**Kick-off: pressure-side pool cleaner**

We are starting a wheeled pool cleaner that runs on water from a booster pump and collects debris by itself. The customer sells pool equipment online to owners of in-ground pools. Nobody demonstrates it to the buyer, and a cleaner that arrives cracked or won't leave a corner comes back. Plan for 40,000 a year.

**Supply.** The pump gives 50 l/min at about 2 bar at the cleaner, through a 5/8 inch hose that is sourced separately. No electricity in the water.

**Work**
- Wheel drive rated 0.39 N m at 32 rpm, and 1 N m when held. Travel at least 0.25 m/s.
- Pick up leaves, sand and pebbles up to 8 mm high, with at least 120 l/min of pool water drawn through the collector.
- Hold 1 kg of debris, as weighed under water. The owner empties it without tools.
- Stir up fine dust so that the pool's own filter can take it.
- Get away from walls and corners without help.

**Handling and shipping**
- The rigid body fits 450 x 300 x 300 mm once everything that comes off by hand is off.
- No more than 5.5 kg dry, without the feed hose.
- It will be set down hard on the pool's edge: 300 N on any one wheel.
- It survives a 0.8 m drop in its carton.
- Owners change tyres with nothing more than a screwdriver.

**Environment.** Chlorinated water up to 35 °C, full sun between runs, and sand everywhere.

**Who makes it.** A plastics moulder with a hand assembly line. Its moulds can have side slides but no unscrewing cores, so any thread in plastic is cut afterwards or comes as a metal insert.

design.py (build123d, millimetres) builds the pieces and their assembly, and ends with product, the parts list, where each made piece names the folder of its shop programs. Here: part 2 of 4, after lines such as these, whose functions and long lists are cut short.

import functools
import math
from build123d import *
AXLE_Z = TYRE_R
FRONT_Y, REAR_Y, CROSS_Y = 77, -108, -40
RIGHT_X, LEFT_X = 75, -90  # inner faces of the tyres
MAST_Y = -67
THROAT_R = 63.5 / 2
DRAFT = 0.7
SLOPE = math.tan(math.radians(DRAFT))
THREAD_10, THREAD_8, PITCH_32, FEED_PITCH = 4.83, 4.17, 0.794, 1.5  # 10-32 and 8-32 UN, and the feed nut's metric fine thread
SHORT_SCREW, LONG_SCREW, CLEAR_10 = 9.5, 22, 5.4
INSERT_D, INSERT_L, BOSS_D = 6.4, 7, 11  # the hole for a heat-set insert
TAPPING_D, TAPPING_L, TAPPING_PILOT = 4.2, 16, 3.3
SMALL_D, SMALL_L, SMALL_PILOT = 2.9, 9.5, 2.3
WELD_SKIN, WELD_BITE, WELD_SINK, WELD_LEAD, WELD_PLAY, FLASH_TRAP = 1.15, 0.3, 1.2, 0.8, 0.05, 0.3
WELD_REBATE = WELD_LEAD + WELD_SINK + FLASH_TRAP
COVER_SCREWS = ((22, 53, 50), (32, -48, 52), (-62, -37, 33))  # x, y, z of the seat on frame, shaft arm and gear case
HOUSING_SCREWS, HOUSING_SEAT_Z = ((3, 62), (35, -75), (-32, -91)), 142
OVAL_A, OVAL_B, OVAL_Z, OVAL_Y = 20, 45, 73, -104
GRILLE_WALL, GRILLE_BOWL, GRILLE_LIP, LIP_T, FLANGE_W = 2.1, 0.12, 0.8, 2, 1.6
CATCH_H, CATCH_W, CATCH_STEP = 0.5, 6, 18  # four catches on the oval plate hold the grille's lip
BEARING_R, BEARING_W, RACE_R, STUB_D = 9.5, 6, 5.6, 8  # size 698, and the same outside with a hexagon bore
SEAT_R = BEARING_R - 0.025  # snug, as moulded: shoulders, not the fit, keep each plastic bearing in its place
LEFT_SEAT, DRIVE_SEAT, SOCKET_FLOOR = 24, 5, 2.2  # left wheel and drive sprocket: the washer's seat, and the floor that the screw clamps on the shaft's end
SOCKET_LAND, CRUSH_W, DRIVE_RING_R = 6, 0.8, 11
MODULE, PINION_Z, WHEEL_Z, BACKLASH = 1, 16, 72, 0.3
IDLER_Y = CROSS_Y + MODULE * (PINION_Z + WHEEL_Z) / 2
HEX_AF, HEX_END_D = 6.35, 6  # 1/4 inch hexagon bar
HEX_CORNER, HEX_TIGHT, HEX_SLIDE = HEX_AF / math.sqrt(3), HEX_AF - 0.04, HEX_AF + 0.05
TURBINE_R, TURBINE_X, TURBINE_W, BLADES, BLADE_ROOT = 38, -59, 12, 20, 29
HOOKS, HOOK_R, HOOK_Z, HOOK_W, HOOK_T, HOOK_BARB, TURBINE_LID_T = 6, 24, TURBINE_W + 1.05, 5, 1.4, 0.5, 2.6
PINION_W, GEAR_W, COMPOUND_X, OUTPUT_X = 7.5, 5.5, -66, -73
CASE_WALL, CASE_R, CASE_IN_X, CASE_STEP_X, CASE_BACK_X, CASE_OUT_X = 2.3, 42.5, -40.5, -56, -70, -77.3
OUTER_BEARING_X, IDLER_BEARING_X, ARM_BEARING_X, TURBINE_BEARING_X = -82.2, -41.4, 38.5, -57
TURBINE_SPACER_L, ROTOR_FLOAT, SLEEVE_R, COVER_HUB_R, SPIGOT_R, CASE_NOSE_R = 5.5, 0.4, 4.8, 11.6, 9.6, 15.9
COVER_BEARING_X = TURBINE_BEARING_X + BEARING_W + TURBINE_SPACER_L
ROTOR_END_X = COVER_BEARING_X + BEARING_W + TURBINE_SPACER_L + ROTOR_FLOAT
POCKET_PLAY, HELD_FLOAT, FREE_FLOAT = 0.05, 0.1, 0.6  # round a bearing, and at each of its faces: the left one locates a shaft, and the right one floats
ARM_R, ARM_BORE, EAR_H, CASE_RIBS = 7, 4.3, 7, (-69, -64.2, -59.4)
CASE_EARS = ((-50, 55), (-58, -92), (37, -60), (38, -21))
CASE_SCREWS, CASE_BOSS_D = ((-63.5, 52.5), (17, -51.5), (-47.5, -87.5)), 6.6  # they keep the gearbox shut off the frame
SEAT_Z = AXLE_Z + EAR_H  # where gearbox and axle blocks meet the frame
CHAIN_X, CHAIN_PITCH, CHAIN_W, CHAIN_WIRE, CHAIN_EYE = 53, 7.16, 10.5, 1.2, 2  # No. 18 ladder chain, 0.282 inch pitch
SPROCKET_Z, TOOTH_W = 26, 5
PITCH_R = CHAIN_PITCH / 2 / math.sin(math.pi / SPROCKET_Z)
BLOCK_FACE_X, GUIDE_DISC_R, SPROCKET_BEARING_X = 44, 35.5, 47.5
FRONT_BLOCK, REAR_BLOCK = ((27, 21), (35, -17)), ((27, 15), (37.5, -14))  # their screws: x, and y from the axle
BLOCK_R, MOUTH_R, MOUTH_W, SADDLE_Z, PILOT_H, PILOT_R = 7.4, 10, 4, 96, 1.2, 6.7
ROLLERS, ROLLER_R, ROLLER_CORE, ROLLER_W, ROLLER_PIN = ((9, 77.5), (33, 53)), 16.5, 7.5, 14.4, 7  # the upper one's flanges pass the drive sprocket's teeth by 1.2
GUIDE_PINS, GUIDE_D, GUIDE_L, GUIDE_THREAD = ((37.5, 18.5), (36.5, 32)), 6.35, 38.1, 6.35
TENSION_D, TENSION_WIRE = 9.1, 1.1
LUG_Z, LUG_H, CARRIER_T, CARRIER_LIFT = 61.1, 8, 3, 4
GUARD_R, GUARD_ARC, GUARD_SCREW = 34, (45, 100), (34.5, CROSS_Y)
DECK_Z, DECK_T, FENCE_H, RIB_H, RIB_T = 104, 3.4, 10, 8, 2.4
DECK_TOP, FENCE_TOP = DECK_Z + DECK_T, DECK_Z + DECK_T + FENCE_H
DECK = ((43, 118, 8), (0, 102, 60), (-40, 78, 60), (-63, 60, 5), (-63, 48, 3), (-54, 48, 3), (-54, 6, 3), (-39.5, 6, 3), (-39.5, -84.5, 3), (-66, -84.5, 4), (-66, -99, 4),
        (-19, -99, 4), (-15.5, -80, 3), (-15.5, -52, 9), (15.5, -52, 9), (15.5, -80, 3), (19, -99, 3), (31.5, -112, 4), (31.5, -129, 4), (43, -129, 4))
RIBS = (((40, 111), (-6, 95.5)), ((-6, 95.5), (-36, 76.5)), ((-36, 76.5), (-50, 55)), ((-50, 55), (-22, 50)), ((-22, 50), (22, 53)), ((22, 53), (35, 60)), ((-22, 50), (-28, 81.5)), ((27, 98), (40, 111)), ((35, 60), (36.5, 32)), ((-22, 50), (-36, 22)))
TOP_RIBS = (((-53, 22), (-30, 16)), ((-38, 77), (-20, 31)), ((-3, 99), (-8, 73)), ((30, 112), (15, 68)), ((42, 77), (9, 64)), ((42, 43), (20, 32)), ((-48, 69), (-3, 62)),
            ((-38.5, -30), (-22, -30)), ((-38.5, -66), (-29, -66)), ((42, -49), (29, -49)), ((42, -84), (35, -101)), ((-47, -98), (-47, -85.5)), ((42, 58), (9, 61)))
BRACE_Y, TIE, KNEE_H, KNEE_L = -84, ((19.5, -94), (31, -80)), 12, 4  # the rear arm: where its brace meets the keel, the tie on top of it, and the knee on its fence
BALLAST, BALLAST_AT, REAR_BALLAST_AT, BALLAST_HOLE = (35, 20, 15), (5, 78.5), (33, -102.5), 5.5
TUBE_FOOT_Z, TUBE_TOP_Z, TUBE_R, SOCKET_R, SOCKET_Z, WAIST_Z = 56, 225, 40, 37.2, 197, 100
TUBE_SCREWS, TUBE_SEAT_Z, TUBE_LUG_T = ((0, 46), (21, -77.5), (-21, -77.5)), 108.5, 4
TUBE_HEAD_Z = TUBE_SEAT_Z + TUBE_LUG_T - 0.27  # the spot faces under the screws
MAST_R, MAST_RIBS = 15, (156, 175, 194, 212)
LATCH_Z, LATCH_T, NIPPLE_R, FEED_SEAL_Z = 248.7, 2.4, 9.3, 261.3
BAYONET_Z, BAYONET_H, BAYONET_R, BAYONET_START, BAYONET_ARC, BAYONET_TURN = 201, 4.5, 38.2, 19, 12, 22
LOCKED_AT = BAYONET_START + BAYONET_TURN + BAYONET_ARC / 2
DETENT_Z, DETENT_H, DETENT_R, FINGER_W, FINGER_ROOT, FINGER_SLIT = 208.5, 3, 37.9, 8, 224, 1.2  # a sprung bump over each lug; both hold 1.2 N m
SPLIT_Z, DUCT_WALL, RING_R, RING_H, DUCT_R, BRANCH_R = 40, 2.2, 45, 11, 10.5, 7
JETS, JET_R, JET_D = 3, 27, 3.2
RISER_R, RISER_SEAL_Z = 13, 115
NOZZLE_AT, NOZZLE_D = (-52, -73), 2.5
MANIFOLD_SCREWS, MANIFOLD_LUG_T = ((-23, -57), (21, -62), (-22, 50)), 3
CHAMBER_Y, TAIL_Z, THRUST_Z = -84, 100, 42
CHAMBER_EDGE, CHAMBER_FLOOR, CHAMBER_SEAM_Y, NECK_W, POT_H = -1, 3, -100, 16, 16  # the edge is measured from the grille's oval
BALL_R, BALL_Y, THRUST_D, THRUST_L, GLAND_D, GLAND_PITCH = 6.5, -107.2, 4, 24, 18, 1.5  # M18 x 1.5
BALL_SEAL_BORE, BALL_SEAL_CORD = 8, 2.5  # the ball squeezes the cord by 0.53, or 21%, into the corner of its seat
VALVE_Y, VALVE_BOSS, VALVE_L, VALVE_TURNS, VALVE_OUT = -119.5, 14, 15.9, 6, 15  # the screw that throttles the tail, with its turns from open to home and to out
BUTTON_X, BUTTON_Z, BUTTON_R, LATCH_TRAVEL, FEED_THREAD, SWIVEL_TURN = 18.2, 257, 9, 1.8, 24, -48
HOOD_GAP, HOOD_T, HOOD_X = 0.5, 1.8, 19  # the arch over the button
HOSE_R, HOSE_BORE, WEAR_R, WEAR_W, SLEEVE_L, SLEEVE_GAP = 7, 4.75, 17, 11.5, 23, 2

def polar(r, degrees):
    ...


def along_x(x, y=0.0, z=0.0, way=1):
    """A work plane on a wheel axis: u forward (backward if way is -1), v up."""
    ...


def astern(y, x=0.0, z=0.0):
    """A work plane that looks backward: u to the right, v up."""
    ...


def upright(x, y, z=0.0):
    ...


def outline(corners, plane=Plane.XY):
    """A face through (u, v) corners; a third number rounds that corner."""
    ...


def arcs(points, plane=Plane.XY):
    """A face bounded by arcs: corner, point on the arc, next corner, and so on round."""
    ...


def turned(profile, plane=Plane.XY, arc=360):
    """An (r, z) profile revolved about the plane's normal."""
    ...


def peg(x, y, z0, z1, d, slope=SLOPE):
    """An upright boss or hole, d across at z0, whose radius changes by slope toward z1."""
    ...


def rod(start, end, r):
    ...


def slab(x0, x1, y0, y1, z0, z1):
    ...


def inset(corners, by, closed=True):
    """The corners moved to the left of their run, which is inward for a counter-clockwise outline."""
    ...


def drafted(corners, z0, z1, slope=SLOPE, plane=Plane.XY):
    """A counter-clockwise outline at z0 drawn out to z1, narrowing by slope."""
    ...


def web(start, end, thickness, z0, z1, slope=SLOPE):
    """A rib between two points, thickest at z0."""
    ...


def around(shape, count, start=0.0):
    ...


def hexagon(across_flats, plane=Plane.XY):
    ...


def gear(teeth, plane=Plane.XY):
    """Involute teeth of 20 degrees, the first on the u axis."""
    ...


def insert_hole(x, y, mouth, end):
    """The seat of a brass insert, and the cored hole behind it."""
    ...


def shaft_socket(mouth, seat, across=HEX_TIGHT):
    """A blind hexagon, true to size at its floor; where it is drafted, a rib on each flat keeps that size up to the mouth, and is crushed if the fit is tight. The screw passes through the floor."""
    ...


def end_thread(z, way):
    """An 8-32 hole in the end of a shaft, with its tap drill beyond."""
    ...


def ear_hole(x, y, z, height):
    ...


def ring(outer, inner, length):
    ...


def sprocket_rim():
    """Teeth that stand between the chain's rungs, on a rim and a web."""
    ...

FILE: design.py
def make_drive_sprocket():
    """Pressed on the cross shaft to the floor of its socket; its nose then lies against the arm's bearing."""
    nose, ring_r = ARM_BEARING_X + BEARING_W - CHAIN_X, DRIVE_RING_R
    with BuildPart() as sprocket:
        add(sprocket_rim())
        revolve(outline([(0, nose), (RACE_R, nose), (6.3, nose + 2.5), (6.4, 0), (ring_r + 1, 0), (ring_r + 0.9, DRIVE_SEAT), (ring_r - 0.9, DRIVE_SEAT), (ring_r - 1, 1), (6.5, 1), (6.4, DRIVE_SEAT), (0, DRIVE_SEAT)], Plane.XZ), Axis.Z)
        add(shaft_socket(nose, DRIVE_SEAT), mode=Mode.SUBTRACT)
        with PolarLocations(18, 4):
            Cylinder(1.6, 4, mode=Mode.SUBTRACT)
    return sprocket.part


def make_roller():
    half, inner = ROLLER_W / 2, CHAIN_W / 2 + 0.3
    with BuildPart() as roller:
        side = [(ROLLER_PIN / 2 + 0.25, half), (ROLLER_R, half), (ROLLER_R, inner + 0.5), (ROLLER_CORE, inner)]
        revolve(outline([(ROLLER_PIN / 2 + 0.15, 0), *side, *((r, -z) for r, z in side[::-1])], Plane.XZ), Axis.Z)
    return roller.part


CARRIER_FACE = CHAIN_X - ROLLER_W / 2 - 0.3
ROLLER_SCREW_X = CHAIN_X + ROLLER_W / 2 + 0.3
CARRIER_TOP = SEAT_Z - CARRIER_LIFT
LUGS = (*((x, y, LUG_Z + LUG_H, LUG_Z) for x, y in GUIDE_PINS), (*GUIDE_PINS[1], CARRIER_TOP - LUG_H, CARRIER_TOP - 0.3))  # x, y, and the z of the hole's narrow and wide end


def guide_hole(x, y, narrow, wide):
    return peg(x, y, narrow, wide, GUIDE_D + 0.25, 0.009)


def make_carrier():
    """Carries both rollers on two upright pins: the rear lug takes the spring, and the two front ones, far apart, keep it from cocking."""
    (y0, z0), (y1, z1), back, low = *ROLLERS, CARRIER_FACE - CARRIER_T, LUG_Z - 0.5
    plate = [(y0 - 7, CARRIER_TOP, 6), (y0 - 7, z0 - 7, 4), (y0 + 3, low, 2), (y1 - 7, low, 1), (y1 - 7, z1 - 7, 5), (y1 + 7, z1 - 7, 5), (y1 + 7, CARRIER_TOP, 2)]
    with BuildPart() as carrier:
        extrude(outline(plate, along_x(back)), CARRIER_T)
        for x, y, narrow, wide in LUGS:
            bottom, top = sorted((narrow, wide))
            add(drafted([(-y - 5.2, bottom), (-y + 5.2, bottom), (-y + 5.2, top), (-y - 5.2, top)], -1, back - x + 5.2, 0.01, along_x(back, way=-1)))
            add(guide_hole(x, y, narrow, wide), mode=Mode.SUBTRACT)
        for y, z in ROLLERS:
            add(turned([(0, CARRIER_FACE), (ROLLER_PIN / 2, CARRIER_FACE), (ROLLER_PIN / 2 - 0.14, ROLLER_SCREW_X), (0, ROLLER_SCREW_X)], along_x(0, y, z)))
            add(turned([(0, -14), (SMALL_PILOT / 2 - 0.1, -14), (SMALL_PILOT / 2 + 0.06, 0), (0, 0)], along_x(ROLLER_SCREW_X, y, z)), mode=Mode.SUBTRACT)
    return carrier.part


def make_tension_spring():
    return ring(TENSION_D / 2, TENSION_D / 2 - TENSION_WIRE, SEAT_Z - LUG_Z - LUG_H)


GUARD_SEAT_Z = AXLE_Z + GUARD_R


def make_chain_guard():
    """A shield over the drive sprocket, with a slotted foot."""
    (x, y), (start, end), foot = GUARD_SCREW, GUARD_ARC, BLOCK_FACE_X + 1.5
    with BuildPart() as guard:
        add(turned([(GUARD_R - 6, foot), (GUARD_R - 6, foot - 1.8), (GUARD_R + 2.4, foot - 1.8), (GUARD_R + 2.4, foot), (GUARD_R + 2.2, CHAIN_X + 6), (GUARD_R + 0.2, CHAIN_X + 6), (GUARD_R, foot)], arc=end - start).rotate(Axis.Z, start).moved(along_x(0, y, AXLE_Z).location))
        add(drafted([(-y - 5.5, GUARD_SEAT_Z - 0.1), (-y + 5.5, GUARD_SEAT_Z - 0.1), (-y + 5.5, GUARD_SEAT_Z + 2.1), (-y - 5.5, GUARD_SEAT_Z + 2.1)], 0, foot - x + 4, 0.01, along_x(foot - 1, way=-1)))
        extrude(outline([(x + 2.2, y - 2.2, 2.1), (x + 2.2, y + 2.2, 2.1), (x - 8, y + 2.35), (x - 8, y - 2.35)], Plane.XY.offset(GUARD_SEAT_Z - 1)), 4, mode=Mode.SUBTRACT)
    return guard.part


@functools.cache
def chain_rungs():
    """Each rung's place and heading: clockwise round the three sprockets, under the first roller and round the second."""
    on_roller = ROLLER_CORE + CHAIN_EYE
    wheels = [((REAR_Y, AXLE_Z), PITCH_R), ((CROSS_Y, AXLE_Z), PITCH_R), (ROLLERS[0], -on_roller), ((FRONT_Y, AXLE_Z), PITCH_R), (ROLLERS[1], on_roller)]
    runs = []
    for (a, ra), (b, rb) in zip(wheels, wheels[1:] + wheels[:1]):
        span = Vector(*b) - Vector(*a)
        heading = math.atan2(span.Y, span.X) + math.asin((rb - ra) / span.length)
        left = Vector(-math.sin(heading), math.cos(heading))
        runs.append((Vector(*a) + left * ra, Vector(*b) + left * rb))
    edges = []
    for (start, end), following in zip(runs, runs[1:] + runs[:1]):
        edges += [Edge.make_line(start, end), Edge.make_tangent_arc(end, end - start, following[0])]
    length = sum(edge.length for edge in edges)
    links, rungs, done = round(length / CHAIN_PITCH), [], 0
    for edge in edges:
        while len(rungs) < links and len(rungs) * length / links < done + edge.length:
            share = (len(rungs) * length / links - done) / edge.length
            rungs.append((edge.position_at(share), edge.tangent_at(share)))
        done += edge.length
    return rungs


def sprocket_turn(y):
    """The angle that puts a sprocket's teeth between the rungs that lie on it."""
    seated = [p - Vector(y, AXLE_Z) for p, _ in chain_rungs() if abs((p - Vector(y, AXLE_Z)).length - PITCH_R) < 0.01]
    phases = [polar(1, SPROCKET_Z * math.degrees(math.atan2(p.Y, p.X))) for p in seated]
    return (math.degrees(math.atan2(sum(s for _, s in phases), sum(c for c, _ in phases))) + 180) / SPROCKET_Z


def make_chain():
    def edge(way):
        points = []
        for p, t in chain_rungs():
            side = Vector(-t.Y, t.X) * way
            points += [p - t * 1.7 + side * CHAIN_WIRE * 0.55, p - t * 0.9 + side * CHAIN_EYE * 0.95, p + t * 0.9 + side * CHAIN_EYE * 0.95]
        return Wire.make_polygon(points)
    band = Face(edge(1), [edge(-1)])
    with BuildPart() as chain:
        add([Solid.extrude(Pos(0, 0, way * CHAIN_W / 2) * band, (0, 0, -way * CHAIN_WIRE)) for way in (1, -1)])
        add([rod(p - Vector(0, 0, CHAIN_W / 2 - 0.5), p + Vector(0, 0, CHAIN_W / 2 - 0.5), CHAIN_WIRE / 2) for p, _ in chain_rungs()])
    return chain.part


# ================================================================ turbine and gears: z is the cleaner's x
def make_turbine():
    """Side wall, ring wall, curved blades, a boss for the first bearing and the cover's spigot, hooks for the cover, and the pinion behind."""
    seat, bore = TURBINE_BEARING_X - TURBINE_X, SLEEVE_R + 0.35
    blade = lambda half, tip, lead: arcs([polar(BLADE_ROOT - 0.5, -half / 0.5), polar(33.5, 0.5 - half / 0.58), polar(tip - 0.1, lead - half / 0.6), polar(tip, lead), polar(tip - 0.1, lead + half / 0.6),
                               polar(33.5, 0.5 + half / 0.58), polar(BLADE_ROOT - 0.5, half / 0.5), polar(BLADE_ROOT - 0.7, 0)]).outer_wire()
    hook = [(HOOK_R - HOOK_T - 0.25, 1), (HOOK_R + 0.2, 1), (HOOK_R + 0.2, HOOK_Z), (HOOK_R + HOOK_BARB, HOOK_Z), (HOOK_R + HOOK_BARB, TURBINE_W + 1.4), (HOOK_R - 0.4, TURBINE_W + 2.5), (HOOK_R - HOOK_T, TURBINE_W + 2.5)]
    with BuildPart() as turbine:
        revolve(outline([(0, 0), (TURBINE_R + 0.1, 0), (TURBINE_R + 0.1, 2), (BLADE_ROOT + 0.1, 2), (BLADE_ROOT, TURBINE_W), (BLADE_ROOT - 1.6, TURBINE_W), (BLADE_ROOT - 1.8, 2),
                         (COVER_HUB_R + 0.2, 2), (COVER_HUB_R, TURBINE_W), (0, TURBINE_W)], Plane.XZ), Axis.Z)
        add(around(Solid.make_loft([Pos(0, 0, 1) * blade(0.9, TURBINE_R, 6), Pos(0, 0, TURBINE_W) * blade(0.62, TURBINE_R - 0.25, 5.55)], ruled=True), BLADES))
        extrude(gear(PINION_Z), -PINION_W)
        revolve(outline([(0, -PINION_W), (bore + 0.1, -PINION_W), (bore, 0), (bore, seat - 0.5), (8, seat - 0.5), (8, seat), (SEAT_R, seat), (SEAT_R, seat + BEARING_W), (SPIGOT_R, seat + BEARING_W), (SPIGOT_R + 0.05, TURBINE_W - 0.5),
                         (SPIGOT_R + 0.5, TURBINE_W), (0, TURBINE_W)], Plane.XZ), Axis.Z, mode=Mode.SUBTRACT)
        add(around(turned(hook) & web((HOOK_R - 3, 0), (HOOK_R + 2, 0), HOOK_W, 1, HOOK_Z + 2, 0.015), HOOKS))
        add(hook_windows(), mode=Mode.SUBTRACT)
    return turbine.part


def hook_arc():
    return math.degrees(HOOK_W / HOOK_R)


def hook_windows():
    """The room outside each hook, from its barb down through the side wall."""
    return around(turned([(HOOK_R - 0.17, -1), (HOOK_R + 2, -1), (HOOK_R + 1.8, HOOK_Z), (HOOK_R, HOOK_Z)], arc=hook_arc() + 2), HOOKS, -hook_arc() / 2 - 1)


def make_turbine_cover():
    """Its spigot centres it in the turbine and traps the first bearing; its hub seats the second."""
    slot = [(HOOK_R - HOOK_T - 0.9, -1), (HOOK_R + 0.05, -1), (HOOK_R + 0.05, 1), (HOOK_R + 1.3, 1), (HOOK_R + 1.3, 4), (HOOK_R - HOOK_T - 0.9, 4)]
    tip, seat = (x - TURBINE_X - TURBINE_W for x in (TURBINE_BEARING_X + BEARING_W + 0.1, COVER_BEARING_X))
    hub = [(COVER_HUB_R + 0.1, TURBINE_LID_T), (COVER_HUB_R, seat + BEARING_W), (SEAT_R, seat + BEARING_W), (SEAT_R, seat), (7.9, seat), (8, tip), (SPIGOT_R - 0.05, tip), (SPIGOT_R, 0)]
    with BuildPart() as cover:
        revolve(outline([(TURBINE_R + 0.1, 0), (TURBINE_R + 0.1, 1.6), (BLADE_ROOT, TURBINE_LID_T), *hub], Plane.XZ), Axis.Z)
        add(around(turned(slot, arc=hook_arc() + 1), HOOKS, -hook_arc() / 2 - 0.5), mode=Mode.SUBTRACT)
    return cover.part


def gear_wheel():
    """72 teeth on a rim and a middle web."""
    rim = MODULE * WHEEL_Z / 2 - 3.6
    with BuildPart() as wheel:
        extrude(gear(WHEEL_Z), GEAR_W)
        for face, way in ((0, 1), (GEAR_W, -1)):
            add(turned([(6.4, face - way), (rim, face - way), (rim - 0.1, face + way * 1.7), (6.5, face + way * 1.7)]), mode=Mode.SUBTRACT)
    return wheel.part


def make_compound_gear():
    """Its hub lies against the right bearing, and leaves room at the left one for the pips of its gates."""
    nose, sleeve = OUTER_BEARING_X + BEARING_W + 0.2 - COMPOUND_X, IDLER_BEARING_X - COMPOUND_X
    with BuildPart() as compound:
        add(gear_wheel())
        add(peg(0, 0, 0, 2, 2 * (MODULE * (PINION_Z / 2 + 1) + 0.2), 0.02))
        extrude(gear(PINION_Z), -PINION_W)
        add([peg(0, 0, -PINION_W, nose, 2 * RACE_R - 0.4, -SLOPE), peg(0, 0, GEAR_W, sleeve, 2 * RACE_R - 0.8, -0.01)])
        extrude(hexagon(HEX_TIGHT), GEAR_W / 2, mode=Mode.SUBTRACT)
        extrude(hexagon(HEX_AF, Plane.XY.offset(GEAR_W / 2)), sleeve - GEAR_W / 2, taper=-0.6, mode=Mode.SUBTRACT)
        extrude(hexagon(HEX_AF + 0.1), nose, taper=-DRAFT, mode=Mode.SUBTRACT)
    return compound.part


def make_output_gear():
    """Its hub lies against the left bearing, and its sleeve reaches through the turbine's pinion to stop the rotor's bearings."""
    nose, shoulder, end = (x - OUTPUT_X for x in (OUTER_BEARING_X + BEARING_W, TURBINE_X - PINION_W - 0.5, TURBINE_BEARING_X))
    with BuildPart() as output:
        add(gear_wheel())
        add([peg(0, 0, face, to, 2 * RACE_R - 0.2, -SLOPE) for face, to in ((0, nose), (GEAR_W, shoulder))] + [peg(0, 0, shoulder, end, 2 * SLEEVE_R, -0.01)])
        extrude(hexagon(HEX_TIGHT, Plane.XY.offset(nose)), shoulder - nose, mode=Mode.SUBTRACT)
        extrude(hexagon(HEX_AF + 0.03, Plane.XY.offset(shoulder)), end - shoulder, taper=-0.6, mode=Mode.SUBTRACT)
    return output.part


def hex_shaft(length):
    r = HEX_END_D / 2
    with BuildPart() as shaft:
        extrude(hexagon(HEX_AF), length)
        revolve(outline([(0, 0), (r, 0), (r + 1, 1), (r + 1, length - 1), (r, length), (0, length)], Plane.XZ), Axis.Z, mode=Mode.INTERSECT)
    return shaft.part


SHAFT_X = LEFT_X - LEFT_SEAT + SOCKET_FLOOR
SHAFT_L, IDLER_L = CHAIN_X + DRIVE_SEAT - SOCKET_FLOOR - SHAFT_X, IDLER_BEARING_X + BEARING_W - OUTER_BEARING_X


def make_cross_shaft():
    with BuildPart() as shaft:
        add(hex_shaft(SHAFT_L))
        add([end_thread(0, 1), end_thread(SHAFT_L, -1)], mode=Mode.SUBTRACT)
    return shaft.part


def make_idler_shaft():
    return hex_shaft(IDLER_L)


def drum(y, r, x0, x1):
    """A drum on a wheel axis whose flat ends lean away from the case's seam."""
    lean = SLOPE * (r + 1)
    wedge = outline([(x0, 0), (x0 + lean, -r - 1), (x1 - lean, -r - 1), (x1, 0), (x1 - lean, r + 1), (x0 + lean, r + 1)], astern(y + r + 1, 0, AXLE_Z))
    return rod((x0 - 1, y, AXLE_Z), (x1 + 1, y, AXLE_Z), r) & Solid.extrude(wedge, (0, -2 * r - 2, 0))


CASE_SEATS = ((CROSS_Y, OUTER_BEARING_X, HELD_FLOAT), (IDLER_Y, OUTER_BEARING_X, HELD_FLOAT), (IDLER_Y, IDLER_BEARING_X, FREE_FLOAT / 2), (CROSS_Y, ARM_BEARING_X, FREE_FLOAT))


def bearing_ways():
    """Each bearing's pocket, with the openings in its shoulders."""
    r, end = BEARING_R + POCKET_PLAY, BEARING_W + 3
    return [turned([(0, -before), (7.8, -before), (7.8, -play), (r, -play), (r, BEARING_W + play), (7.8, BEARING_W + play), (7.8, end), (0, end)], along_x(x, y, AXLE_Z))
            for (y, x, play), before in zip(CASE_SEATS, (3, 3, 0.5, 1.2))]


def pocket_lead_ins(side):
    """A chamfer round the mouth of each locating pocket."""
    half, over = BEARING_R + POCKET_PLAY + 0.5, HELD_FLOAT + 0.5
    return [drafted([(x - over, y - half), (x + BEARING_W + over, y - half), (x + BEARING_W + over, y + half), (x - over, y + half)], AXLE_Z, AXLE_Z + side * 1.2, 0.6) for y, x, _ in CASE_SEATS[:2]]


def rotor_rooms():
    """The turbine's drum, and the nose on it that takes the cover's hub."""
    return [drum(CROSS_Y, CASE_R - CASE_WALL, CASE_OUT_X + CASE_WALL, CASE_IN_X - CASE_WALL), drum(CROSS_Y, CASE_NOSE_R - CASE_WALL, CASE_IN_X - 5, ROTOR_END_X)]

def gear_case(side):
    """Half of the gear case and its shaft arm; it parts in the plane of both shafts."""
    z, w, boss = AXLE_Z, CASE_WALL, BEARING_R + 2.4
    plates = ([(-68, 40), (-57, 40), (-45, 52), (-52, 60), (-68, 56, 3)], [(-68, -80), (-63, -94), (-46, -94), (-43, -88, 3), (-43, -80)],
              [(-42, -42), (-42, -57), (-31, -57), (-28, -50.5), (11, -50.5), (14, -55.5), (25.5, -55.5), (33, -63), (42, -60), (42, -20), (34, -22), (28, -42)])
    with BuildPart() as case:
        add([drum(CROSS_Y, CASE_R, CASE_OUT_X, CASE_IN_X), drum(IDLER_Y, CASE_R - 0.5, CASE_BACK_X, CASE_STEP_X), drum(IDLER_Y, 14, CASE_OUT_X + 0.01, CASE_STEP_X - 1), drum(IDLER_Y, ARM_R + 1, CASE_STEP_X - 2, CASE_IN_X)])
        add([drum(y, boss, OUTER_BEARING_X - 1.5, CASE_OUT_X + 1) for y in (CROSS_Y, IDLER_Y)] + [drum(IDLER_Y, boss, IDLER_BEARING_X - 3, IDLER_BEARING_X + BEARING_W)])
        add([drum(CROSS_Y, ARM_R, CASE_IN_X - 1, ARM_BEARING_X), drum(CROSS_Y, boss, ARM_BEARING_X - 2.8, ARM_BEARING_X + BEARING_W + 2.2), drum(CROSS_Y, CASE_NOSE_R, CASE_IN_X - 1, ROTOR_END_X + w)])
        split(bisect_by=Plane.XY.offset(z), keep=Keep.TOP if side > 0 else Keep.BOTTOM)
        add([drafted(plate, z, z + side * w) for plate in plates] + [web((CASE_IN_X - 1, CROSS_Y - 2), (ARM_BEARING_X - 1, CROSS_Y - 2), 2.2, z, z + side * 11)])
        add([peg(x, y, z, z + side * EAR_H, BOSS_D, -SLOPE) for x, y in CASE_EARS])
        if side < 0:
            add([peg(x, y, seat, top, BOSS_D) for (x, y, seat), top in zip(COVER_SCREWS[1:], (z - 1, z - CASE_R + 2))])
            add([drum(IDLER_Y, CASE_R + 1, x, x + 2.4) & slab(-90, 0, -90, 60, 0, z) for x in CASE_RIBS])
        add([*rotor_rooms(), drum(IDLER_Y, CASE_R - 0.5 - w, CASE_BACK_X + w, CASE_STEP_X - w), drum(IDLER_Y, 14 - w, CASE_OUT_X + w + 0.01, CASE_STEP_X - w - 1)], mode=Mode.SUBTRACT)
        add(bearing_ways(), mode=Mode.SUBTRACT)
        add(pocket_lead_ins(side), mode=Mode.SUBTRACT)
        add([rod((CASE_IN_X - 5, CROSS_Y, z), (ARM_BEARING_X, CROSS_Y, z), ARM_BORE), rod((CASE_STEP_X - 5, IDLER_Y, z), (CASE_IN_X, IDLER_Y, z), ARM_R + 1 - w)], mode=Mode.SUBTRACT)
        add([ear_hole(x, y, z, EAR_H) for x, y in CASE_EARS] + [peg(0, 0, z - side, z + side * 14, 69.4)], mode=Mode.SUBTRACT)
    return case.part


CASE_DOWELS = ((-24, -48.3), (23, -48.3))


def exhaust(grow=0.0):
    return drafted([(-57 - grow, -52 - grow, 2), (-46 + grow, -52 - grow, 2), (-46 + grow, -24 + grow, 2), (-57 - grow, -24 + grow, 2)], AXLE_Z + 30, AXLE_Z + 46, -0.02)


def nozzle_port(grow=0.0):
    return peg(*NOZZLE_AT, AXLE_Z - 8, AXLE_Z - 40, 10 + 2 * grow, 0.02)


def make_upper_gear_case():
    with BuildPart() as case:
        add(gear_case(1))
        add([exhaust()] + [peg(x, y, AXLE_Z - 1, AXLE_Z + CASE_WALL + 0.5, d, 0) for holes, d in ((CASE_DOWELS, 2.1), (CASE_SCREWS, SMALL_D + 0.3)) for x, y in holes], mode=Mode.SUBTRACT)
    return case.part


def make_lower_gear_case():
    with BuildPart() as case:
        add(gear_case(-1))
        add([turned([(0, AXLE_Z - 1), (1, AXLE_Z - 1), (1, AXLE_Z + 1.6), (0.7, AXLE_Z + 2), (0, AXLE_Z + 2)], upright(x, y)) for x, y in CASE_DOWELS])
        add([peg(x, y, AXLE_Z, AXLE_Z - SMALL_L, CASE_BOSS_D, -SLOPE) for x, y in CASE_SCREWS])
        add([peg(x, y, AXLE_Z, AXLE_Z - SMALL_L, SMALL_PILOT + 0.1, -0.01) for x, y in CASE_SCREWS], mode=Mode.SUBTRACT)
        add([nozzle_port()] + [insert_hole(x, y, seat, seat + depth) for (x, y, seat), depth in zip(COVER_SCREWS[1:], (33.5, 11))], mode=Mode.SUBTRACT)
    return case.part


# ================================================================ frame
BLOCK_SCREWS = [(x, axle + y) for axle, screws in ((FRONT_Y, FRONT_BLOCK), (REAR_Y, REAR_BLOCK)) for x, y in screws]
FRAME_POSTS = [*((x, y, SEAT_Z) for x, y in (*CASE_EARS, *BLOCK_SCREWS, *GUIDE_PINS)), *((x, y, SPLIT_Z + MANIFOLD_LUG_T) for x, y in MANIFOLD_SCREWS), COVER_SCREWS[0]]
LUG_PLATE = ((27, MAST_Y - 16.4, 5), (27, MAST_Y - 5, 5), (11, MAST_Y + 13, 5), (-11, MAST_Y + 13, 5), (-27, MAST_Y - 5, 5), (-27, MAST_Y - 16.4, 5))


def fenced_deck(top):
    return drafted(DECK, DECK_Z, top).cut(drafted(inset(DECK, 2.6), DECK_TOP, top + 1, -SLOPE))


def rear_arm_ribs(keel):
    """A keel under the fence, braces from post to post and a tie across them on top, so that the rear wheel doesn't twist the deck's arm"""
    inner, outer = BLOCK_SCREWS[2:]
    runs = (((keel, CASE_EARS[2][1]), (keel, outer[1])), (MANIFOLD_SCREWS[1], TUBE_SCREWS[1]), (TUBE_SCREWS[1], inner), (inner, outer), (inner, (keel, BRACE_Y)))
    return [web(a, b, RIB_T, DECK_Z + 0.5, DECK_Z - RIB_H) for a, b in runs] + [web(*TIE, DECK_T, DECK_Z + 0.5, FENCE_TOP - 1)]


def fence_knee():
    """The fence rises to the right rear post, ahead of the ballast"""
    (x, y), toe, top = HOUSING_SCREWS[1], REAR_BALLAST_AT[1] + BALLAST[0] / 2 + 0.4, FENCE_TOP + KNEE_H
    side = [(y + 0.3, FENCE_TOP - 1), (y, top), (y - KNEE_L, top), (toe, FENCE_TOP), (toe, FENCE_TOP - 1)]
    return fenced_deck(top + 1) & Solid.extrude(outline(side, along_x(x)), (BLOCK_FACE_X - x, 0, 0))


def make_frame():
    """A fenced deck above the axles, with posts below for gearbox, axles and manifold, and above for tube and housing."""
    (bx, by), top, saddle = BALLAST_AT, FENCE_TOP, BLOCK_FACE_X - MOUTH_W + 1.5
    with BuildPart() as frame:
        add(fenced_deck(top))
        add(fence_knee())
        add(drafted([(-28, -86), (28, -86), (28, -46), (-28, -46)], DECK_TOP, top + 1, -SLOPE), mode=Mode.SUBTRACT)
        add([peg(x, y, z, DECK_Z + 0.5, BOSS_D - 0.4, 0.01) for x, y, z in FRAME_POSTS])
        add([web(a, b, RIB_T, DECK_Z + 0.5, DECK_Z - RIB_H) for a, b in RIBS] + [web(a, b, RIB_T, DECK_Z + 0.5, top - 1) for a, b in TOP_RIBS])
        add([web((bx + way * (BALLAST[0] / 2 + 1.5), by - 7), (bx + way * (BALLAST[0] / 2 + 1.5), by + 7), RIB_T, DECK_Z + 0.5, DECK_Z - RIB_H) for way in (1, -1)])
        add(rear_arm_ribs(saddle))
        add([web((saddle, y - 7.5), (saddle, y + 7.5), RIB_T + 0.3, DECK_Z + 0.5, SADDLE_Z) for y in (FRONT_Y, REAR_Y)])
        add([rod((BLOCK_FACE_X - MOUTH_W - 1, y, AXLE_Z), (BLOCK_FACE_X, y, AXLE_Z), MOUTH_R) for y in (FRONT_Y, REAR_Y)], mode=Mode.SUBTRACT)
        add([peg(x, y, DECK_Z + 0.5, HOUSING_SEAT_Z, 15, -SLOPE) for x, y in HOUSING_SCREWS])
        add([peg(x, y, DECK_Z + 0.5, z, d, -SLOPE) for x, y, z, d in ((bx, by, DECK_Z + 11, BOSS_D), (*REAR_BALLAST_AT, top, BOSS_D + 0.4), (*GUARD_SCREW, GUARD_SEAT_Z, 8.6))])
        add([peg(x, y, DECK_Z + 0.5, z, BOSS_D - 0.4, -SLOPE) for x, y in TUBE_SCREWS for z in (TUBE_SEAT_Z, DECK_Z - RIB_H)])
        add([insert_hole(x, y, z, DECK_TOP) for x, y, z in FRAME_POSTS] + [insert_hole(bx, by, DECK_Z, DECK_Z + 12), insert_hole(*REAR_BALLAST_AT, top, DECK_TOP)] + [insert_hole(x, y, TUBE_SEAT_Z, DECK_Z - RIB_H - 1) for x, y in TUBE_SCREWS], mode=Mode.SUBTRACT)
        add([peg(x, y, HOUSING_SEAT_Z - 3, DECK_Z - 1, 9.9) for x, y in HOUSING_SCREWS] + [peg(*GUARD_SCREW, GUARD_SEAT_Z + 1, DECK_TOP - 1, TAPPING_PILOT + 0.1, -0.01)], mode=Mode.SUBTRACT)
        add([peg(x, y, HOUSING_SEAT_Z - 4, HOUSING_SEAT_Z + 1, CLEAR_10, 0) for x, y in HOUSING_SCREWS] + [peg(0, 0, DECK_Z - 12, top, 69)], mode=Mode.SUBTRACT)
    return frame.part


def make_ballast():
    with BuildPart() as ballast:
        Box(*BALLAST, align=(Align.CENTER, Align.CENTER, Align.MIN))
        Cylinder(BALLAST_HOLE / 2, 3 * BALLAST[2], mode=Mode.SUBTRACT)
    return ballast.part


# ================================================================ vacuum tube and feed mast, one moulding
def tube_bores():
    """The rooms that the long cores form: the tube from above and below, and the mast from below."""
    upper = turned([(0, WAIST_Z), (THROAT_R, WAIST_Z), (32.5, 177), (SOCKET_R, SOCKET_Z), (SOCKET_R + 0.3, TUBE_TOP_Z), (0, TUBE_TOP_Z)])
    groove = turned([(30, BAYONET_Z), (BAYONET_R + 0.15, BAYONET_Z), (BAYONET_R + 0.4, TUBE_TOP_Z), (30, TUBE_TOP_Z)], arc=BAYONET_ARC + 1.5)
    lower = turned([(0, TUBE_FOOT_Z), (THROAT_R + 0.45, TUBE_FOOT_Z), (THROAT_R, WAIST_Z), (0, WAIST_Z)])
    mast = turned([(0, TUBE_SEAT_Z), (RISER_R + 0.5, TUBE_SEAT_Z), (RISER_R + 0.1, TUBE_SEAT_Z + 1), (RISER_R, RISER_SEAL_Z + 2.6), (RISER_R - 0.5, RISER_SEAL_Z + 3), (11.4, 237), (8.6, 241), (8.5, 245), (7, 248), (6.9, 253), (5.9, 256), (5.8, 266), (0, 266)], upright(0, MAST_Y))
    notch = turned([(30, DETENT_Z - 0.5), (DETENT_R + 0.2, DETENT_Z - 0.5), (DETENT_R + 0.4, TUBE_TOP_Z), (30, TUBE_TOP_Z)], arc=3.4)
    return upper.fuse(*around(groove, 2, BAYONET_START - 0.1), *around(notch, 2, LOCKED_AT - 1.7)), lower, mast


def flat_for_side_pull(corners, z, thickness, level_below=False):
    """A level plate that thins toward both sides, for a mould that opens along x."""
    plate = Solid.extrude(outline(corners, Plane.XY.offset(z - 1)), (0, 0, thickness + 2))
    thin = 40 * 0.01
    low = z + (0 if level_below else thin)
    wedge = outline([(-40, low), *([] if level_below else [(0, z)]), (40, low), (40, z + thickness - thin), (0, z + thickness), (-40, z + thickness - thin)], astern(80))
    return plate & Solid.extrude(wedge, (0, -200, 0))


def make_vacuum_tube():
    n, groove = NIPPLE_R, FEED_SEAL_Z
    mast = [(0, TUBE_SEAT_Z), (MAST_R + 0.6, TUBE_SEAT_Z), (MAST_R + 0.6, 122), (MAST_R, 140), (MAST_R, 241, 1.5), (12, 241.6), (12, LATCH_Z - 0.4), (10, LATCH_Z - 0.2), (10, LATCH_Z + LATCH_T), (11.3, LATCH_Z + LATCH_T + 0.1), (11.3, 252.6),
            (n, 255.5), (n, groove - 1.2), (n - 1.2, groove - 1.1), (n - 1.2, groove + 1.1), (n, groove + 1.2), (n, 265), (n - 0.8, 266), (0, 266)]
    (_, y0), (_, y1) = polar(SOCKET_R, BAYONET_START), polar(BAYONET_R, BAYONET_START + BAYONET_ARC + BAYONET_TURN)
    window = drafted([(y0 + 0.1, BAYONET_Z - 0.1), (y1, BAYONET_Z - 0.1), (y1, BAYONET_Z + BAYONET_H + 0.05), (y0 + 0.1, BAYONET_Z + BAYONET_H + 0.05)], 0, 24, -0.01, along_x(20))
    with BuildPart() as tube:
        revolve(outline([(0, TUBE_FOOT_Z), (34.2, TUBE_FOOT_Z), (34.2, 110), (35, 176), (TUBE_R - 0.3, SOCKET_Z - 1), (TUBE_R, TUBE_TOP_Z), (0, TUBE_TOP_Z)], Plane.XZ), Axis.Z)
        add(turned(mast, upright(0, MAST_Y)))
        add([flat_for_side_pull([(-10, -76), (10, -76), (18.5, -62, 20), (18.5, -22), (-18.5, -22), (-18.5, -62, 20)], z - 1.5, 3) for z in MAST_RIBS])
        add([flat_for_side_pull(LUG_PLATE, TUBE_SEAT_Z, TUBE_LUG_T, True), flat_for_side_pull(((9, 30), (6, 52, 5), (-6, 52, 5), (-9, 30)), TUBE_SEAT_Z, TUBE_LUG_T)])
        add([peg(x, y, TUBE_HEAD_Z, TUBE_HEAD_Z + 1, 10, 0) for x, y in TUBE_SCREWS], mode=Mode.SUBTRACT)
        add(list(tube_bores()), mode=Mode.SUBTRACT)
        add(around(window, 2) + tube_screw_holes(), mode=Mode.SUBTRACT)
    return tube.part


def tube_screw_holes():
    return [peg(x, y, TUBE_SEAT_Z - 1, TUBE_HEAD_Z, CLEAR_10, 0) for x, y in TUBE_SCREWS]


# ================================================================ manifold
JET_AT = [polar(JET_R, 90 + 360 * k / JETS) for k in range(JETS)]
JET_TOP, NOZZLE_TOP, RISER_TOP = 62, 60, RISER_SEAL_Z + 5


@functools.cache
def manifold_body(wall):
    """Jet ring, duct, riser pot and the branch to the turbine, all widest at the welded seam."""
    z, (nx, ny) = SPLIT_Z, NOZZLE_AT
    inner, outer, high, corner = THROAT_R + wall, RING_R - wall, RING_H - wall, 4.2 - wall
    bulb = lambda r, low, top: [(0, z - low), (r - 0.2, z - low, 4 - wall), (r, z), (r - 0.2, z + top, 4 - wall), (0, z + top)]
    duct = lambda r, round_: [(-r, z), (0.1 - r, z - r, round_), (r - 0.1, z - r, round_), (r, z), (r - 0.1, z + r, round_), (0.1 - r, z + r, round_)]
    parts = [turned([(inner, z), (inner + 0.2, z - high, corner / 2), (outer - 0.2, z - high, corner), (outer, z), (outer - 0.2, z + high, corner), (inner + 0.2, z + high, corner / 2)]),
             Solid.extrude(outline(duct(DUCT_R - wall, 7 - wall), astern(-38 - wall / 2)), (0, MAST_Y + 38, 0)), turned(bulb(RISER_R + 0.9 - wall, 12.5 - wall, POT_H - wall), upright(0, MAST_Y)),
             Solid.extrude(outline(duct(BRANCH_R - 0.6 - wall, 3.8 - wall), along_x(0, ny)), (nx, 0, 0)), turned(bulb(BRANCH_R + 0.4 - wall, 8 - wall, 8 - wall), upright(nx, ny))]
    parts += [turned(bulb(6.9 - wall, 8 - wall, 8 - wall), upright(x, y)) for x, y in JET_AT]
    parts += [rod((x, y, z), (x * 1.4, y * 1.4, z), 4.6 - wall) for x, y in JET_AT if wall]
    return parts[0].fuse(*parts[1:])


def spout(at, top, r, bore):
    return turned([(0, SPLIT_Z + 6), (r, SPLIT_Z + 6), (bore / 2 + 1.2, top), (0, top)], upright(*at))


def spout_bore(at, top, r, bore):
    return turned([(0, SPLIT_Z + 2), (r, SPLIT_Z + 2), (bore / 2, top), (0, top)], upright(*at))


def seam_plan(wall):
    """The manifold's outline at the seam, so far inside its outer face."""
    return manifold_body(wall).split(Plane.XY.offset(SPLIT_Z), Keep.BOTTOM).faces().sort_by(Axis.Z)[-1]


def make_manifold_base():
    """Its rim carries the shear joint's shoulder, step and tongue in one closed loop."""
    with BuildPart() as base:
        add(manifold_body(0))
        split(bisect_by=Plane.XY.offset(SPLIT_Z - WELD_SINK), keep=Keep.BOTTOM)
        extrude(seam_plan(WELD_SKIN - WELD_BITE), WELD_SINK, dir=(0, 0, -1))
        add(manifold_body(DUCT_WALL), mode=Mode.SUBTRACT)
        extrude(seam_plan(WELD_SKIN + WELD_PLAY), WELD_LEAD, dir=(0, 0, 1))
        extrude(seam_plan(DUCT_WALL), WELD_LEAD, dir=(0, 0, 1), mode=Mode.SUBTRACT)
    return base.part


def riser():
    """Plugs into the mast; the pressure keeps its O-ring on the step."""
    z, r = SPLIT_Z + 10, RISER_R
    return turned([(0, z), (r + 0.55, z), (r - 0.15, RISER_SEAL_Z - 1), (r - 1.5, RISER_SEAL_Z - 1), (r - 1.55, RISER_TOP - 0.5), (r - 2, RISER_TOP), (0, RISER_TOP)], upright(0, MAST_Y))


def riser_bore():
    z, r = SPLIT_Z + 2, RISER_R
    return turned([(0, z), (r - 2, z), (r - 2.6, RISER_SEAL_Z - 6), (r - 3.4, RISER_SEAL_Z - 3), (r - 3.5, RISER_TOP), (0, RISER_TOP)], upright(0, MAST_Y))


def oval_plug(grow0, y0, grow1, y1):
    return Solid.make_loft([Wire([Edge.make_ellipse(OVAL_A + grow, OVAL_B + grow, astern(y, 0, OVAL_Z))]) for grow, y in ((grow0, y0), (grow1, y1))], ruled=True)


def oval_prism(grow, y0, y1):
    return Solid.extrude(Face(Wire([Edge.make_ellipse(OVAL_A + grow, OVAL_B + grow, astern(y0, 0, OVAL_Z))])), (0, y1 - y0, 0))


def behind_chamber_face():
    """All behind the rear chamber's front face, which leans away from the seam for its draft."""
    lean = [(CHAMBER_Y - SLOPE * abs(z - SPLIT_Z), z) for z in (0, SPLIT_Z, 150)]
    return Solid.extrude(outline([*lean, (-150, 150), (-150, 0)], along_x(-30)), (60, 0, 0))


def chamber_port():
    """The way from the riser pot through the neck into the rear chamber."""
    half, low, high = NECK_W / 2 - DUCT_WALL, SPLIT_Z + 3.5, SPLIT_Z + POT_H - DUCT_WALL - 0.6
    return drafted([(-half, low, 2), (half, low, 2), (half, high, 2), (-half, high, 2)], CHAMBER_FLOOR + 1, CHAMBER_Y - MAST_Y + 7, plane=astern(CHAMBER_Y))


def rear_chamber():
    """An oval cup, open to the rear, whose rim carries the shear joint's shoulder, step and tongue."""
    seam, shoulder, bore = CHAMBER_SEAM_Y, CHAMBER_SEAM_Y + WELD_SINK, CHAMBER_EDGE - DUCT_WALL
    with BuildPart() as cup:
        add(oval_plug(CHAMBER_EDGE, shoulder, CHAMBER_EDGE + 0.2, CHAMBER_Y + 1) & behind_chamber_face())
        add([oval_prism(CHAMBER_EDGE - WELD_SKIN + WELD_BITE, shoulder, seam), oval_prism(CHAMBER_EDGE - WELD_SKIN - WELD_PLAY, seam, seam - WELD_LEAD)])
        add(oval_plug(bore, seam - WELD_LEAD, bore - 0.2, CHAMBER_Y - CHAMBER_FLOOR), mode=Mode.SUBTRACT)
    return cup.part


def make_manifold_lid():
    """One moulding with jets, riser and rear chamber; a rib between the last two takes a pull on the tail."""
    z, r, half = SPLIT_Z, RISER_R, NECK_W / 2
    lugs = zip(MANIFOLD_SCREWS, ((0, MAST_Y + 8), (0, MAST_Y + 3), (-16, 36)))
    with BuildPart() as lid:
        add(manifold_body(0))
        split(bisect_by=Plane.XY.offset(z))
        add(turned([(THROAT_R + 0.35, z + 8), (34.4, z + 8), (34.2, TUBE_FOOT_Z - 0.3), (THROAT_R + 0.45, TUBE_FOOT_Z - 0.3)]))
        add([riser(), rear_chamber()])
        add([drafted([(-half, MAST_Y), (-half, CHAMBER_Y - 2), (half, CHAMBER_Y - 2), (half, MAST_Y)], z, z + POT_H - 0.4), web((0, MAST_Y - r + 3), (0, CHAMBER_Y - 2.5), RIB_T, z + POT_H - 1, TAIL_Z, 0.01)])
        add([spout(at, JET_TOP, 4.2, JET_D) for at in JET_AT] + [spout(NOZZLE_AT, NOZZLE_TOP, 4.8, NOZZLE_D)])
        for screw, root in lugs:
            add([web(screw, root, 11, z, z + MANIFOLD_LUG_T), peg(*screw, z, z + MANIFOLD_LUG_T, 12, -SLOPE)])
        add([manifold_body(DUCT_WALL), chamber_port()], mode=Mode.SUBTRACT)
        add([spout_bore(at, JET_TOP, 2.5, JET_D) for at in JET_AT] + [spout_bore(NOZZLE_AT, NOZZLE_TOP, 3, NOZZLE_D)], mode=Mode.SUBTRACT)
        add(riser_bore(), mode=Mode.SUBTRACT)
        add([peg(x, y, z - 1, z + MANIFOLD_LUG_T + 1, CLEAR_10, 0) for x, y in MANIFOLD_SCREWS], mode=Mode.SUBTRACT)
        extrude(seam_plan(WELD_SKIN), WELD_REBATE, dir=(0, 0, 1), mode=Mode.SUBTRACT)
    return lid.part


OVAL_T, TAIL_BOSS, SOCKET_BOSS, BARB_END, SEAL_SEAT, GLAND_FLOOR, GLAND_THREAD, RETAINER_Z = 2.2, 21.5, 11.5, 42, -3, 0.3, 2.55, 4  # from the oval's inner face
RETAINER_L, RETAINER_NOSE, RETAINER_THREAD, RETAINER_HEAD, RETAINER_THROAT = 12, 1, 5.2, SOCKET_BOSS - RETAINER_Z, OVAL_Y - BALL_Y + 3.9 - RETAINER_Z


def valve_hole(end=TAIL_Z):
    """The throttle screw's insert, and its way up into the tail's bore."""
    mouth = TAIL_Z - VALVE_BOSS
    return [insert_hole(0, VALVE_Y, mouth, mouth + INSERT_L + 0.5), peg(0, VALVE_Y, mouth, end, THREAD_10 + 0.5, -0.01)]


CATCH_CREST_Y = OVAL_Y - 0.55


def at_catches(shape, width):
    """What lies of an oval shape at the four catches."""
    return [part for way in (1, -1) for part in (shape & slab(-30, 30, OVAL_Y - 9, OVAL_Y + 9, OVAL_Z + way * CATCH_STEP - width / 2, OVAL_Z + way * CATCH_STEP + width / 2)).solids()]


def catch_windows():
    """The gaps in the flange through which the catches' ramps are moulded."""
    edge = oval_plug(CHAMBER_EDGE - 0.12, CHAMBER_SEAM_Y + 1, CHAMBER_EDGE - 0.04, CATCH_CREST_Y)
    return at_catches(oval_prism(4, CHAMBER_SEAM_Y + 1, CATCH_CREST_Y).cut(edge), CATCH_W + 0.6)


def make_oval_plate():
    """Closes the rear chamber; carries the tail's barb with its throttle, the thrust jet's socket, and the grille between a flange and four catches, off which it can be prised."""
    # The weld is 1.2 deep and 195 long, so that 2 bar on the plate, 450 N, shears it with 2 MPa.
    r, minor, back, half, low = GLAND_D / 2, (GLAND_D - GLAND_PITCH) / 2, SEAL_SEAT - OVAL_T, BOSS_D / 2, TAIL_Z - VALVE_BOSS
    seam, edge, crest, seat = CHAMBER_SEAM_Y, CHAMBER_EDGE, CATCH_H - GRILLE_LIP, BALL_SEAL_BORE / 2 + BALL_SEAL_CORD
    tail, thrust = astern(OVAL_Y, 0, TAIL_Z), astern(OVAL_Y, 0, THRUST_Z)
    barb = [(0, 1), (HOSE_R + 0.1, 1), (HOSE_R - 0.1, TAIL_BOSS), (HOSE_BORE + 0.45, TAIL_BOSS), (HOSE_BORE + 0.15, BARB_END - 5), (HOSE_BORE + 0.35, BARB_END - 4.8), (HOSE_BORE - 0.4, BARB_END), (0, BARB_END)]
    boss = [(0, back), (r - 1.4, back), (r - 0.4, SEAL_SEAT), (r - 0.3, -1.6), (r + 1.5, 0.2), (r + 2.15, 1), (r + 2, SOCKET_BOSS), (0, SOCKET_BOSS)]
    socket = [(0, back - 1), (3.5, back - 1), (3.5, SEAL_SEAT), (seat, SEAL_SEAT), (seat + 0.06, GLAND_FLOOR), (minor, GLAND_FLOOR), (minor, GLAND_THREAD), (r, GLAND_THREAD), (r, SOCKET_BOSS), (0, SOCKET_BOSS)]
    valve = [(-half - 0.1, OVAL_Y - 1), (-half + 0.1, VALVE_Y - half, half - 0.4), (half - 0.1, VALVE_Y - half, half - 0.4), (half + 0.1, OVAL_Y - 1)]
    ramps = oval_plug(edge - 0.3, OVAL_Y + 0.45, crest, CATCH_CREST_Y).fuse(oval_prism(crest, CATCH_CREST_Y, CATCH_CREST_Y - 0.3), oval_plug(crest, CATCH_CREST_Y - 0.3, edge - 0.2, OVAL_Y - OVAL_T + 0.05))
    with BuildPart() as plate:
        add([oval_plug(edge, seam, edge - 0.1, OVAL_Y - OVAL_T), oval_prism(FLANGE_W, seam, OVAL_Y + LIP_T)])
        add(catch_windows(), mode=Mode.SUBTRACT)
        add(at_catches(ramps.cut(oval_prism(edge - 1, seam, OVAL_Y - 9)), CATCH_W))
        add([oval_prism(edge - WELD_SKIN, seam, seam - WELD_REBATE), oval_prism(edge - DUCT_WALL, seam, OVAL_Y)], mode=Mode.SUBTRACT)
        add([turned(barb, tail), turned(boss, thrust)])
        add(Solid.extrude(outline(valve, Plane.XY.offset(low - 1)), (0, 0, VALVE_BOSS + 1)) & drafted([(-9, low - 0.07), (9, low - 0.07), (9, TAIL_Z + 2), (-9, TAIL_Z + 2)], 0, TAIL_BOSS + 2, plane=astern(OVAL_Y)))
        add([turned([(0, -0.5), (4.6, -0.5), (4.4, 8.5), (2.9, 10.5), (2.5, BARB_END), (0, BARB_END)], tail), turned(socket, thrust), *valve_hole()], mode=Mode.SUBTRACT)
        add(drafted([(-3.2, low + 2.4), (3.2, low + 2.4), (3.2, low + 7.4), (-3.2, low + 7.4)], -0.5, 9.5, plane=astern(OVAL_Y)), mode=Mode.SUBTRACT)
    return plate.part


def make_thrust_retainer():
    """Screws home against the socket, and presses the ball on its O-ring."""
    r, relief = GLAND_D / 2, GLAND_D / 2 - 0.75 * GLAND_PITCH
    outside = [(r - RETAINER_NOSE, 0), (r, RETAINER_NOSE), (r, RETAINER_THREAD), (relief, RETAINER_THREAD), (relief, RETAINER_HEAD), (r + 1.4, RETAINER_HEAD), (r + 1.3, RETAINER_L, 0.8)]
    with BuildPart() as retainer:
        revolve(outline([*outside, (7.3, RETAINER_L), (5.2, RETAINER_THROAT), (6.6, RETAINER_THROAT - 2.1), (6.7, 0)], Plane.XZ), Axis.Z)
        add(around(web((r, 0), (r + 2.2, 0), 2.4, RETAINER_HEAD, RETAINER_L - 0.6, 0.02), 12))
    return retainer.part


def make_thrust_nozzle():
    """Its ball stays on the O-ring over the whole swing."""
    with BuildPart() as nozzle:
        Sphere(BALL_R)
        add(peg(0, 0, 0, THRUST_L, 8.2, -0.01))
        revolve(outline([(0, -BALL_R), (4, -BALL_R), (4, -5.85), (2.6, -5.85), (2.45, 0), (THRUST_D / 2, THRUST_L), (0, THRUST_L)], Plane.XZ), Axis.Z, mode=Mode.SUBTRACT)
    return nozzle.part


# ================================================================ quick connector, at its height on the mast
LATCH_W, LATCH_HOLE_D, CONNECTOR_FOOT, CONNECTOR_TOP, NUT_Z, NUT_THREAD = 13.9, 23.7, 242, 304, 276, 13
LATCH_END, KEEPER_AT, KEEPER_D, KEEPER_L = -15.5, (-13.3, 11.2), 1.5, 6  # the pin that keeps the latch in a loose connector
SPRING_Z, SPRING_SEAT, LATCH_SPRING_D, LATCH_WIRE = 260, 11.6, 5.8, 0.5


def connector_bore():
    return turned([(0, CONNECTOR_FOOT), (12.7, CONNECTOR_FOOT), (12.2, CONNECTOR_FOOT + 1), (12.1, 253), (NIPPLE_R + 0.25, 256.5), (NIPPLE_R + 0.15, 266.5), (8, 268), (7.8, 285), (6.2, 289), (6, CONNECTOR_TOP), (0, CONNECTOR_TOP)])


def make_connector():
    r, block = FEED_THREAD / 2, BUTTON_X - LATCH_TRAVEL
    shape = [(0, CONNECTOR_FOOT), (block - 1, CONNECTOR_FOOT), (block, CONNECTOR_FOOT + 1.5), (block, 254, 2), (13.4, 257), (13.2, 266, 3), (10.8, 269), (10.8, NUT_Z - 1), (r, NUT_Z), (r, NUT_Z + NUT_THREAD - 0.3), (r - 0.3, NUT_Z + NUT_THREAD),
             (r - 1.2, NUT_Z + NUT_THREAD), (8.3, NUT_Z + NUT_THREAD + 1), (8.1, CONNECTOR_TOP - 8), (8.8, CONNECTOR_TOP - 7.8), (7.6, CONNECTOR_TOP), (0, CONNECTOR_TOP)]  # M24 x 1.5, and a barb for 5/8 inch hose
    slot = [(-LATCH_W - 0.15, LATCH_Z - 0.1), (LATCH_W + 0.15, LATCH_Z - 0.1), (LATCH_W + 0.15, LATCH_Z + LATCH_T + 0.05), (-LATCH_W - 0.15, LATCH_Z + LATCH_T + 0.05)]
    inner, outer = BUTTON_R + HOOD_GAP, BUTTON_R + HOOD_GAP + HOOD_T
    hood = turned([(inner - 0.1, 3), (outer + 0.2, 3), (outer, HOOD_X, 0.7), (inner + 0.1, HOOD_X)], along_x(0, 0, BUTTON_Z))
    with BuildPart() as body:
        revolve(outline(shape, Plane.XZ), Axis.Z)
        add(hood & drafted([(-15, LATCH_Z + LATCH_T + 1.3), (15, LATCH_Z + LATCH_T + 1.3), (15, NUT_Z), (-15, NUT_Z)], 0, HOOD_X + 1, plane=along_x(0)))
        add(turned([(0, 10), (4.8, 10), (4.6, 15), (0, 15)], along_x(0, 0, SPRING_Z)))
        add([connector_bore(), turned([(0, SPRING_SEAT), (3.2, SPRING_SEAT), (3.3, 16), (0, 16)], along_x(0, 0, SPRING_Z))], mode=Mode.SUBTRACT)
        add([drafted(slot, 0, 18, -0.01, along_x(0, way=way)) for way in (1, -1)], mode=Mode.SUBTRACT)
    return body.part

def make_latch():
    """A thumb button on a plate whose hole's edge drops into the mast's groove."""
    plate = [(-LATCH_W, LATCH_Z), (LATCH_W, LATCH_Z), (LATCH_W, LATCH_Z + LATCH_T), (-LATCH_W, LATCH_Z + LATCH_T)]
    with BuildPart() as latch:
        add(drafted(plate, 0, BUTTON_X - LATCH_END, 0.009, along_x(BUTTON_X, way=-1)))
        extrude(outline([(LATCH_END, 13.7, 2.4), (LATCH_END, -13.7, 2.4), (20, -15), (20, 15)], Plane.XY.offset(LATCH_Z - 1)), LATCH_T + 2, mode=Mode.INTERSECT)
        extrude(outline([(u, v + (0.8 if v > LATCH_Z else -0.8), 1.6) for u, v in plate], along_x(BUTTON_X)), 2)
        add(turned([(0, 0), (BUTTON_R, 0), (BUTTON_R, 2.6, 1), (BUTTON_R - 1.6, 2.6), (BUTTON_R - 2, 2.1), (0, 2.1)], along_x(BUTTON_X, 0, BUTTON_Z)))
        add(turned([(0, -1.6), (1.9, -1.6), (2.1, 0.5), (0, 0.5)], along_x(BUTTON_X, 0, SPRING_Z)))
        add(latch_holes(LATCH_Z - 0.5), mode=Mode.SUBTRACT)
    return latch.part


def latch_holes(foot):
    """The mast's hole, which is centred when the button is pressed, and the keeper's."""
    return [peg(*at, foot, LATCH_Z + LATCH_T + 0.5, d, 0) for at, d in (((LATCH_TRAVEL, 0), LATCH_HOLE_D), (KEEPER_AT, KEEPER_D - 0.08))]


def make_latch_spring():
    return ring(LATCH_SPRING_D / 2, LATCH_SPRING_D / 2 - LATCH_WIRE, BUTTON_X - SPRING_SEAT)


def make_feed_nut():
    """Clamps the feed hose, which is not fitted, on the connector's barb."""
    r, minor = FEED_THREAD / 2, (FEED_THREAD - FEED_PITCH) / 2
    bore = [(10.7, 24), (10.9, NUT_THREAD + 5), (minor, NUT_THREAD + 4), (minor + 0.06, NUT_THREAD), (r, NUT_THREAD), (r, 0)]
    with BuildPart() as nut:
        revolve(outline([(r + 2.8, 0), (r + 2.6, 14), (13, 17), (12.8, 24), *bore], Plane.XZ), Axis.Z)
        add(around(web((r + 1, 0), (r + 3.5, 0), 5, 0, 14, 0.02), 6))
    return nut.part


# ================================================================ bag, at its height on the tube
def finger_slits():
    """The U-shaped slit that frees each detent's finger from the skirt."""
    inner, outer, tip = FINGER_W / 2, FINGER_W / 2 + FINGER_SLIT, DETENT_Z - 0.3
    slit = [(-outer, tip - FINGER_SLIT), (outer, tip - FINGER_SLIT), (outer, FINGER_ROOT), (inner, FINGER_ROOT), (inner, tip), (-inner, tip), (-inner, FINGER_ROOT), (-outer, FINGER_ROOT)]
    return around(drafted(slit, 0, 5, -0.02, along_x(SOCKET_R - 3.2)), 2)
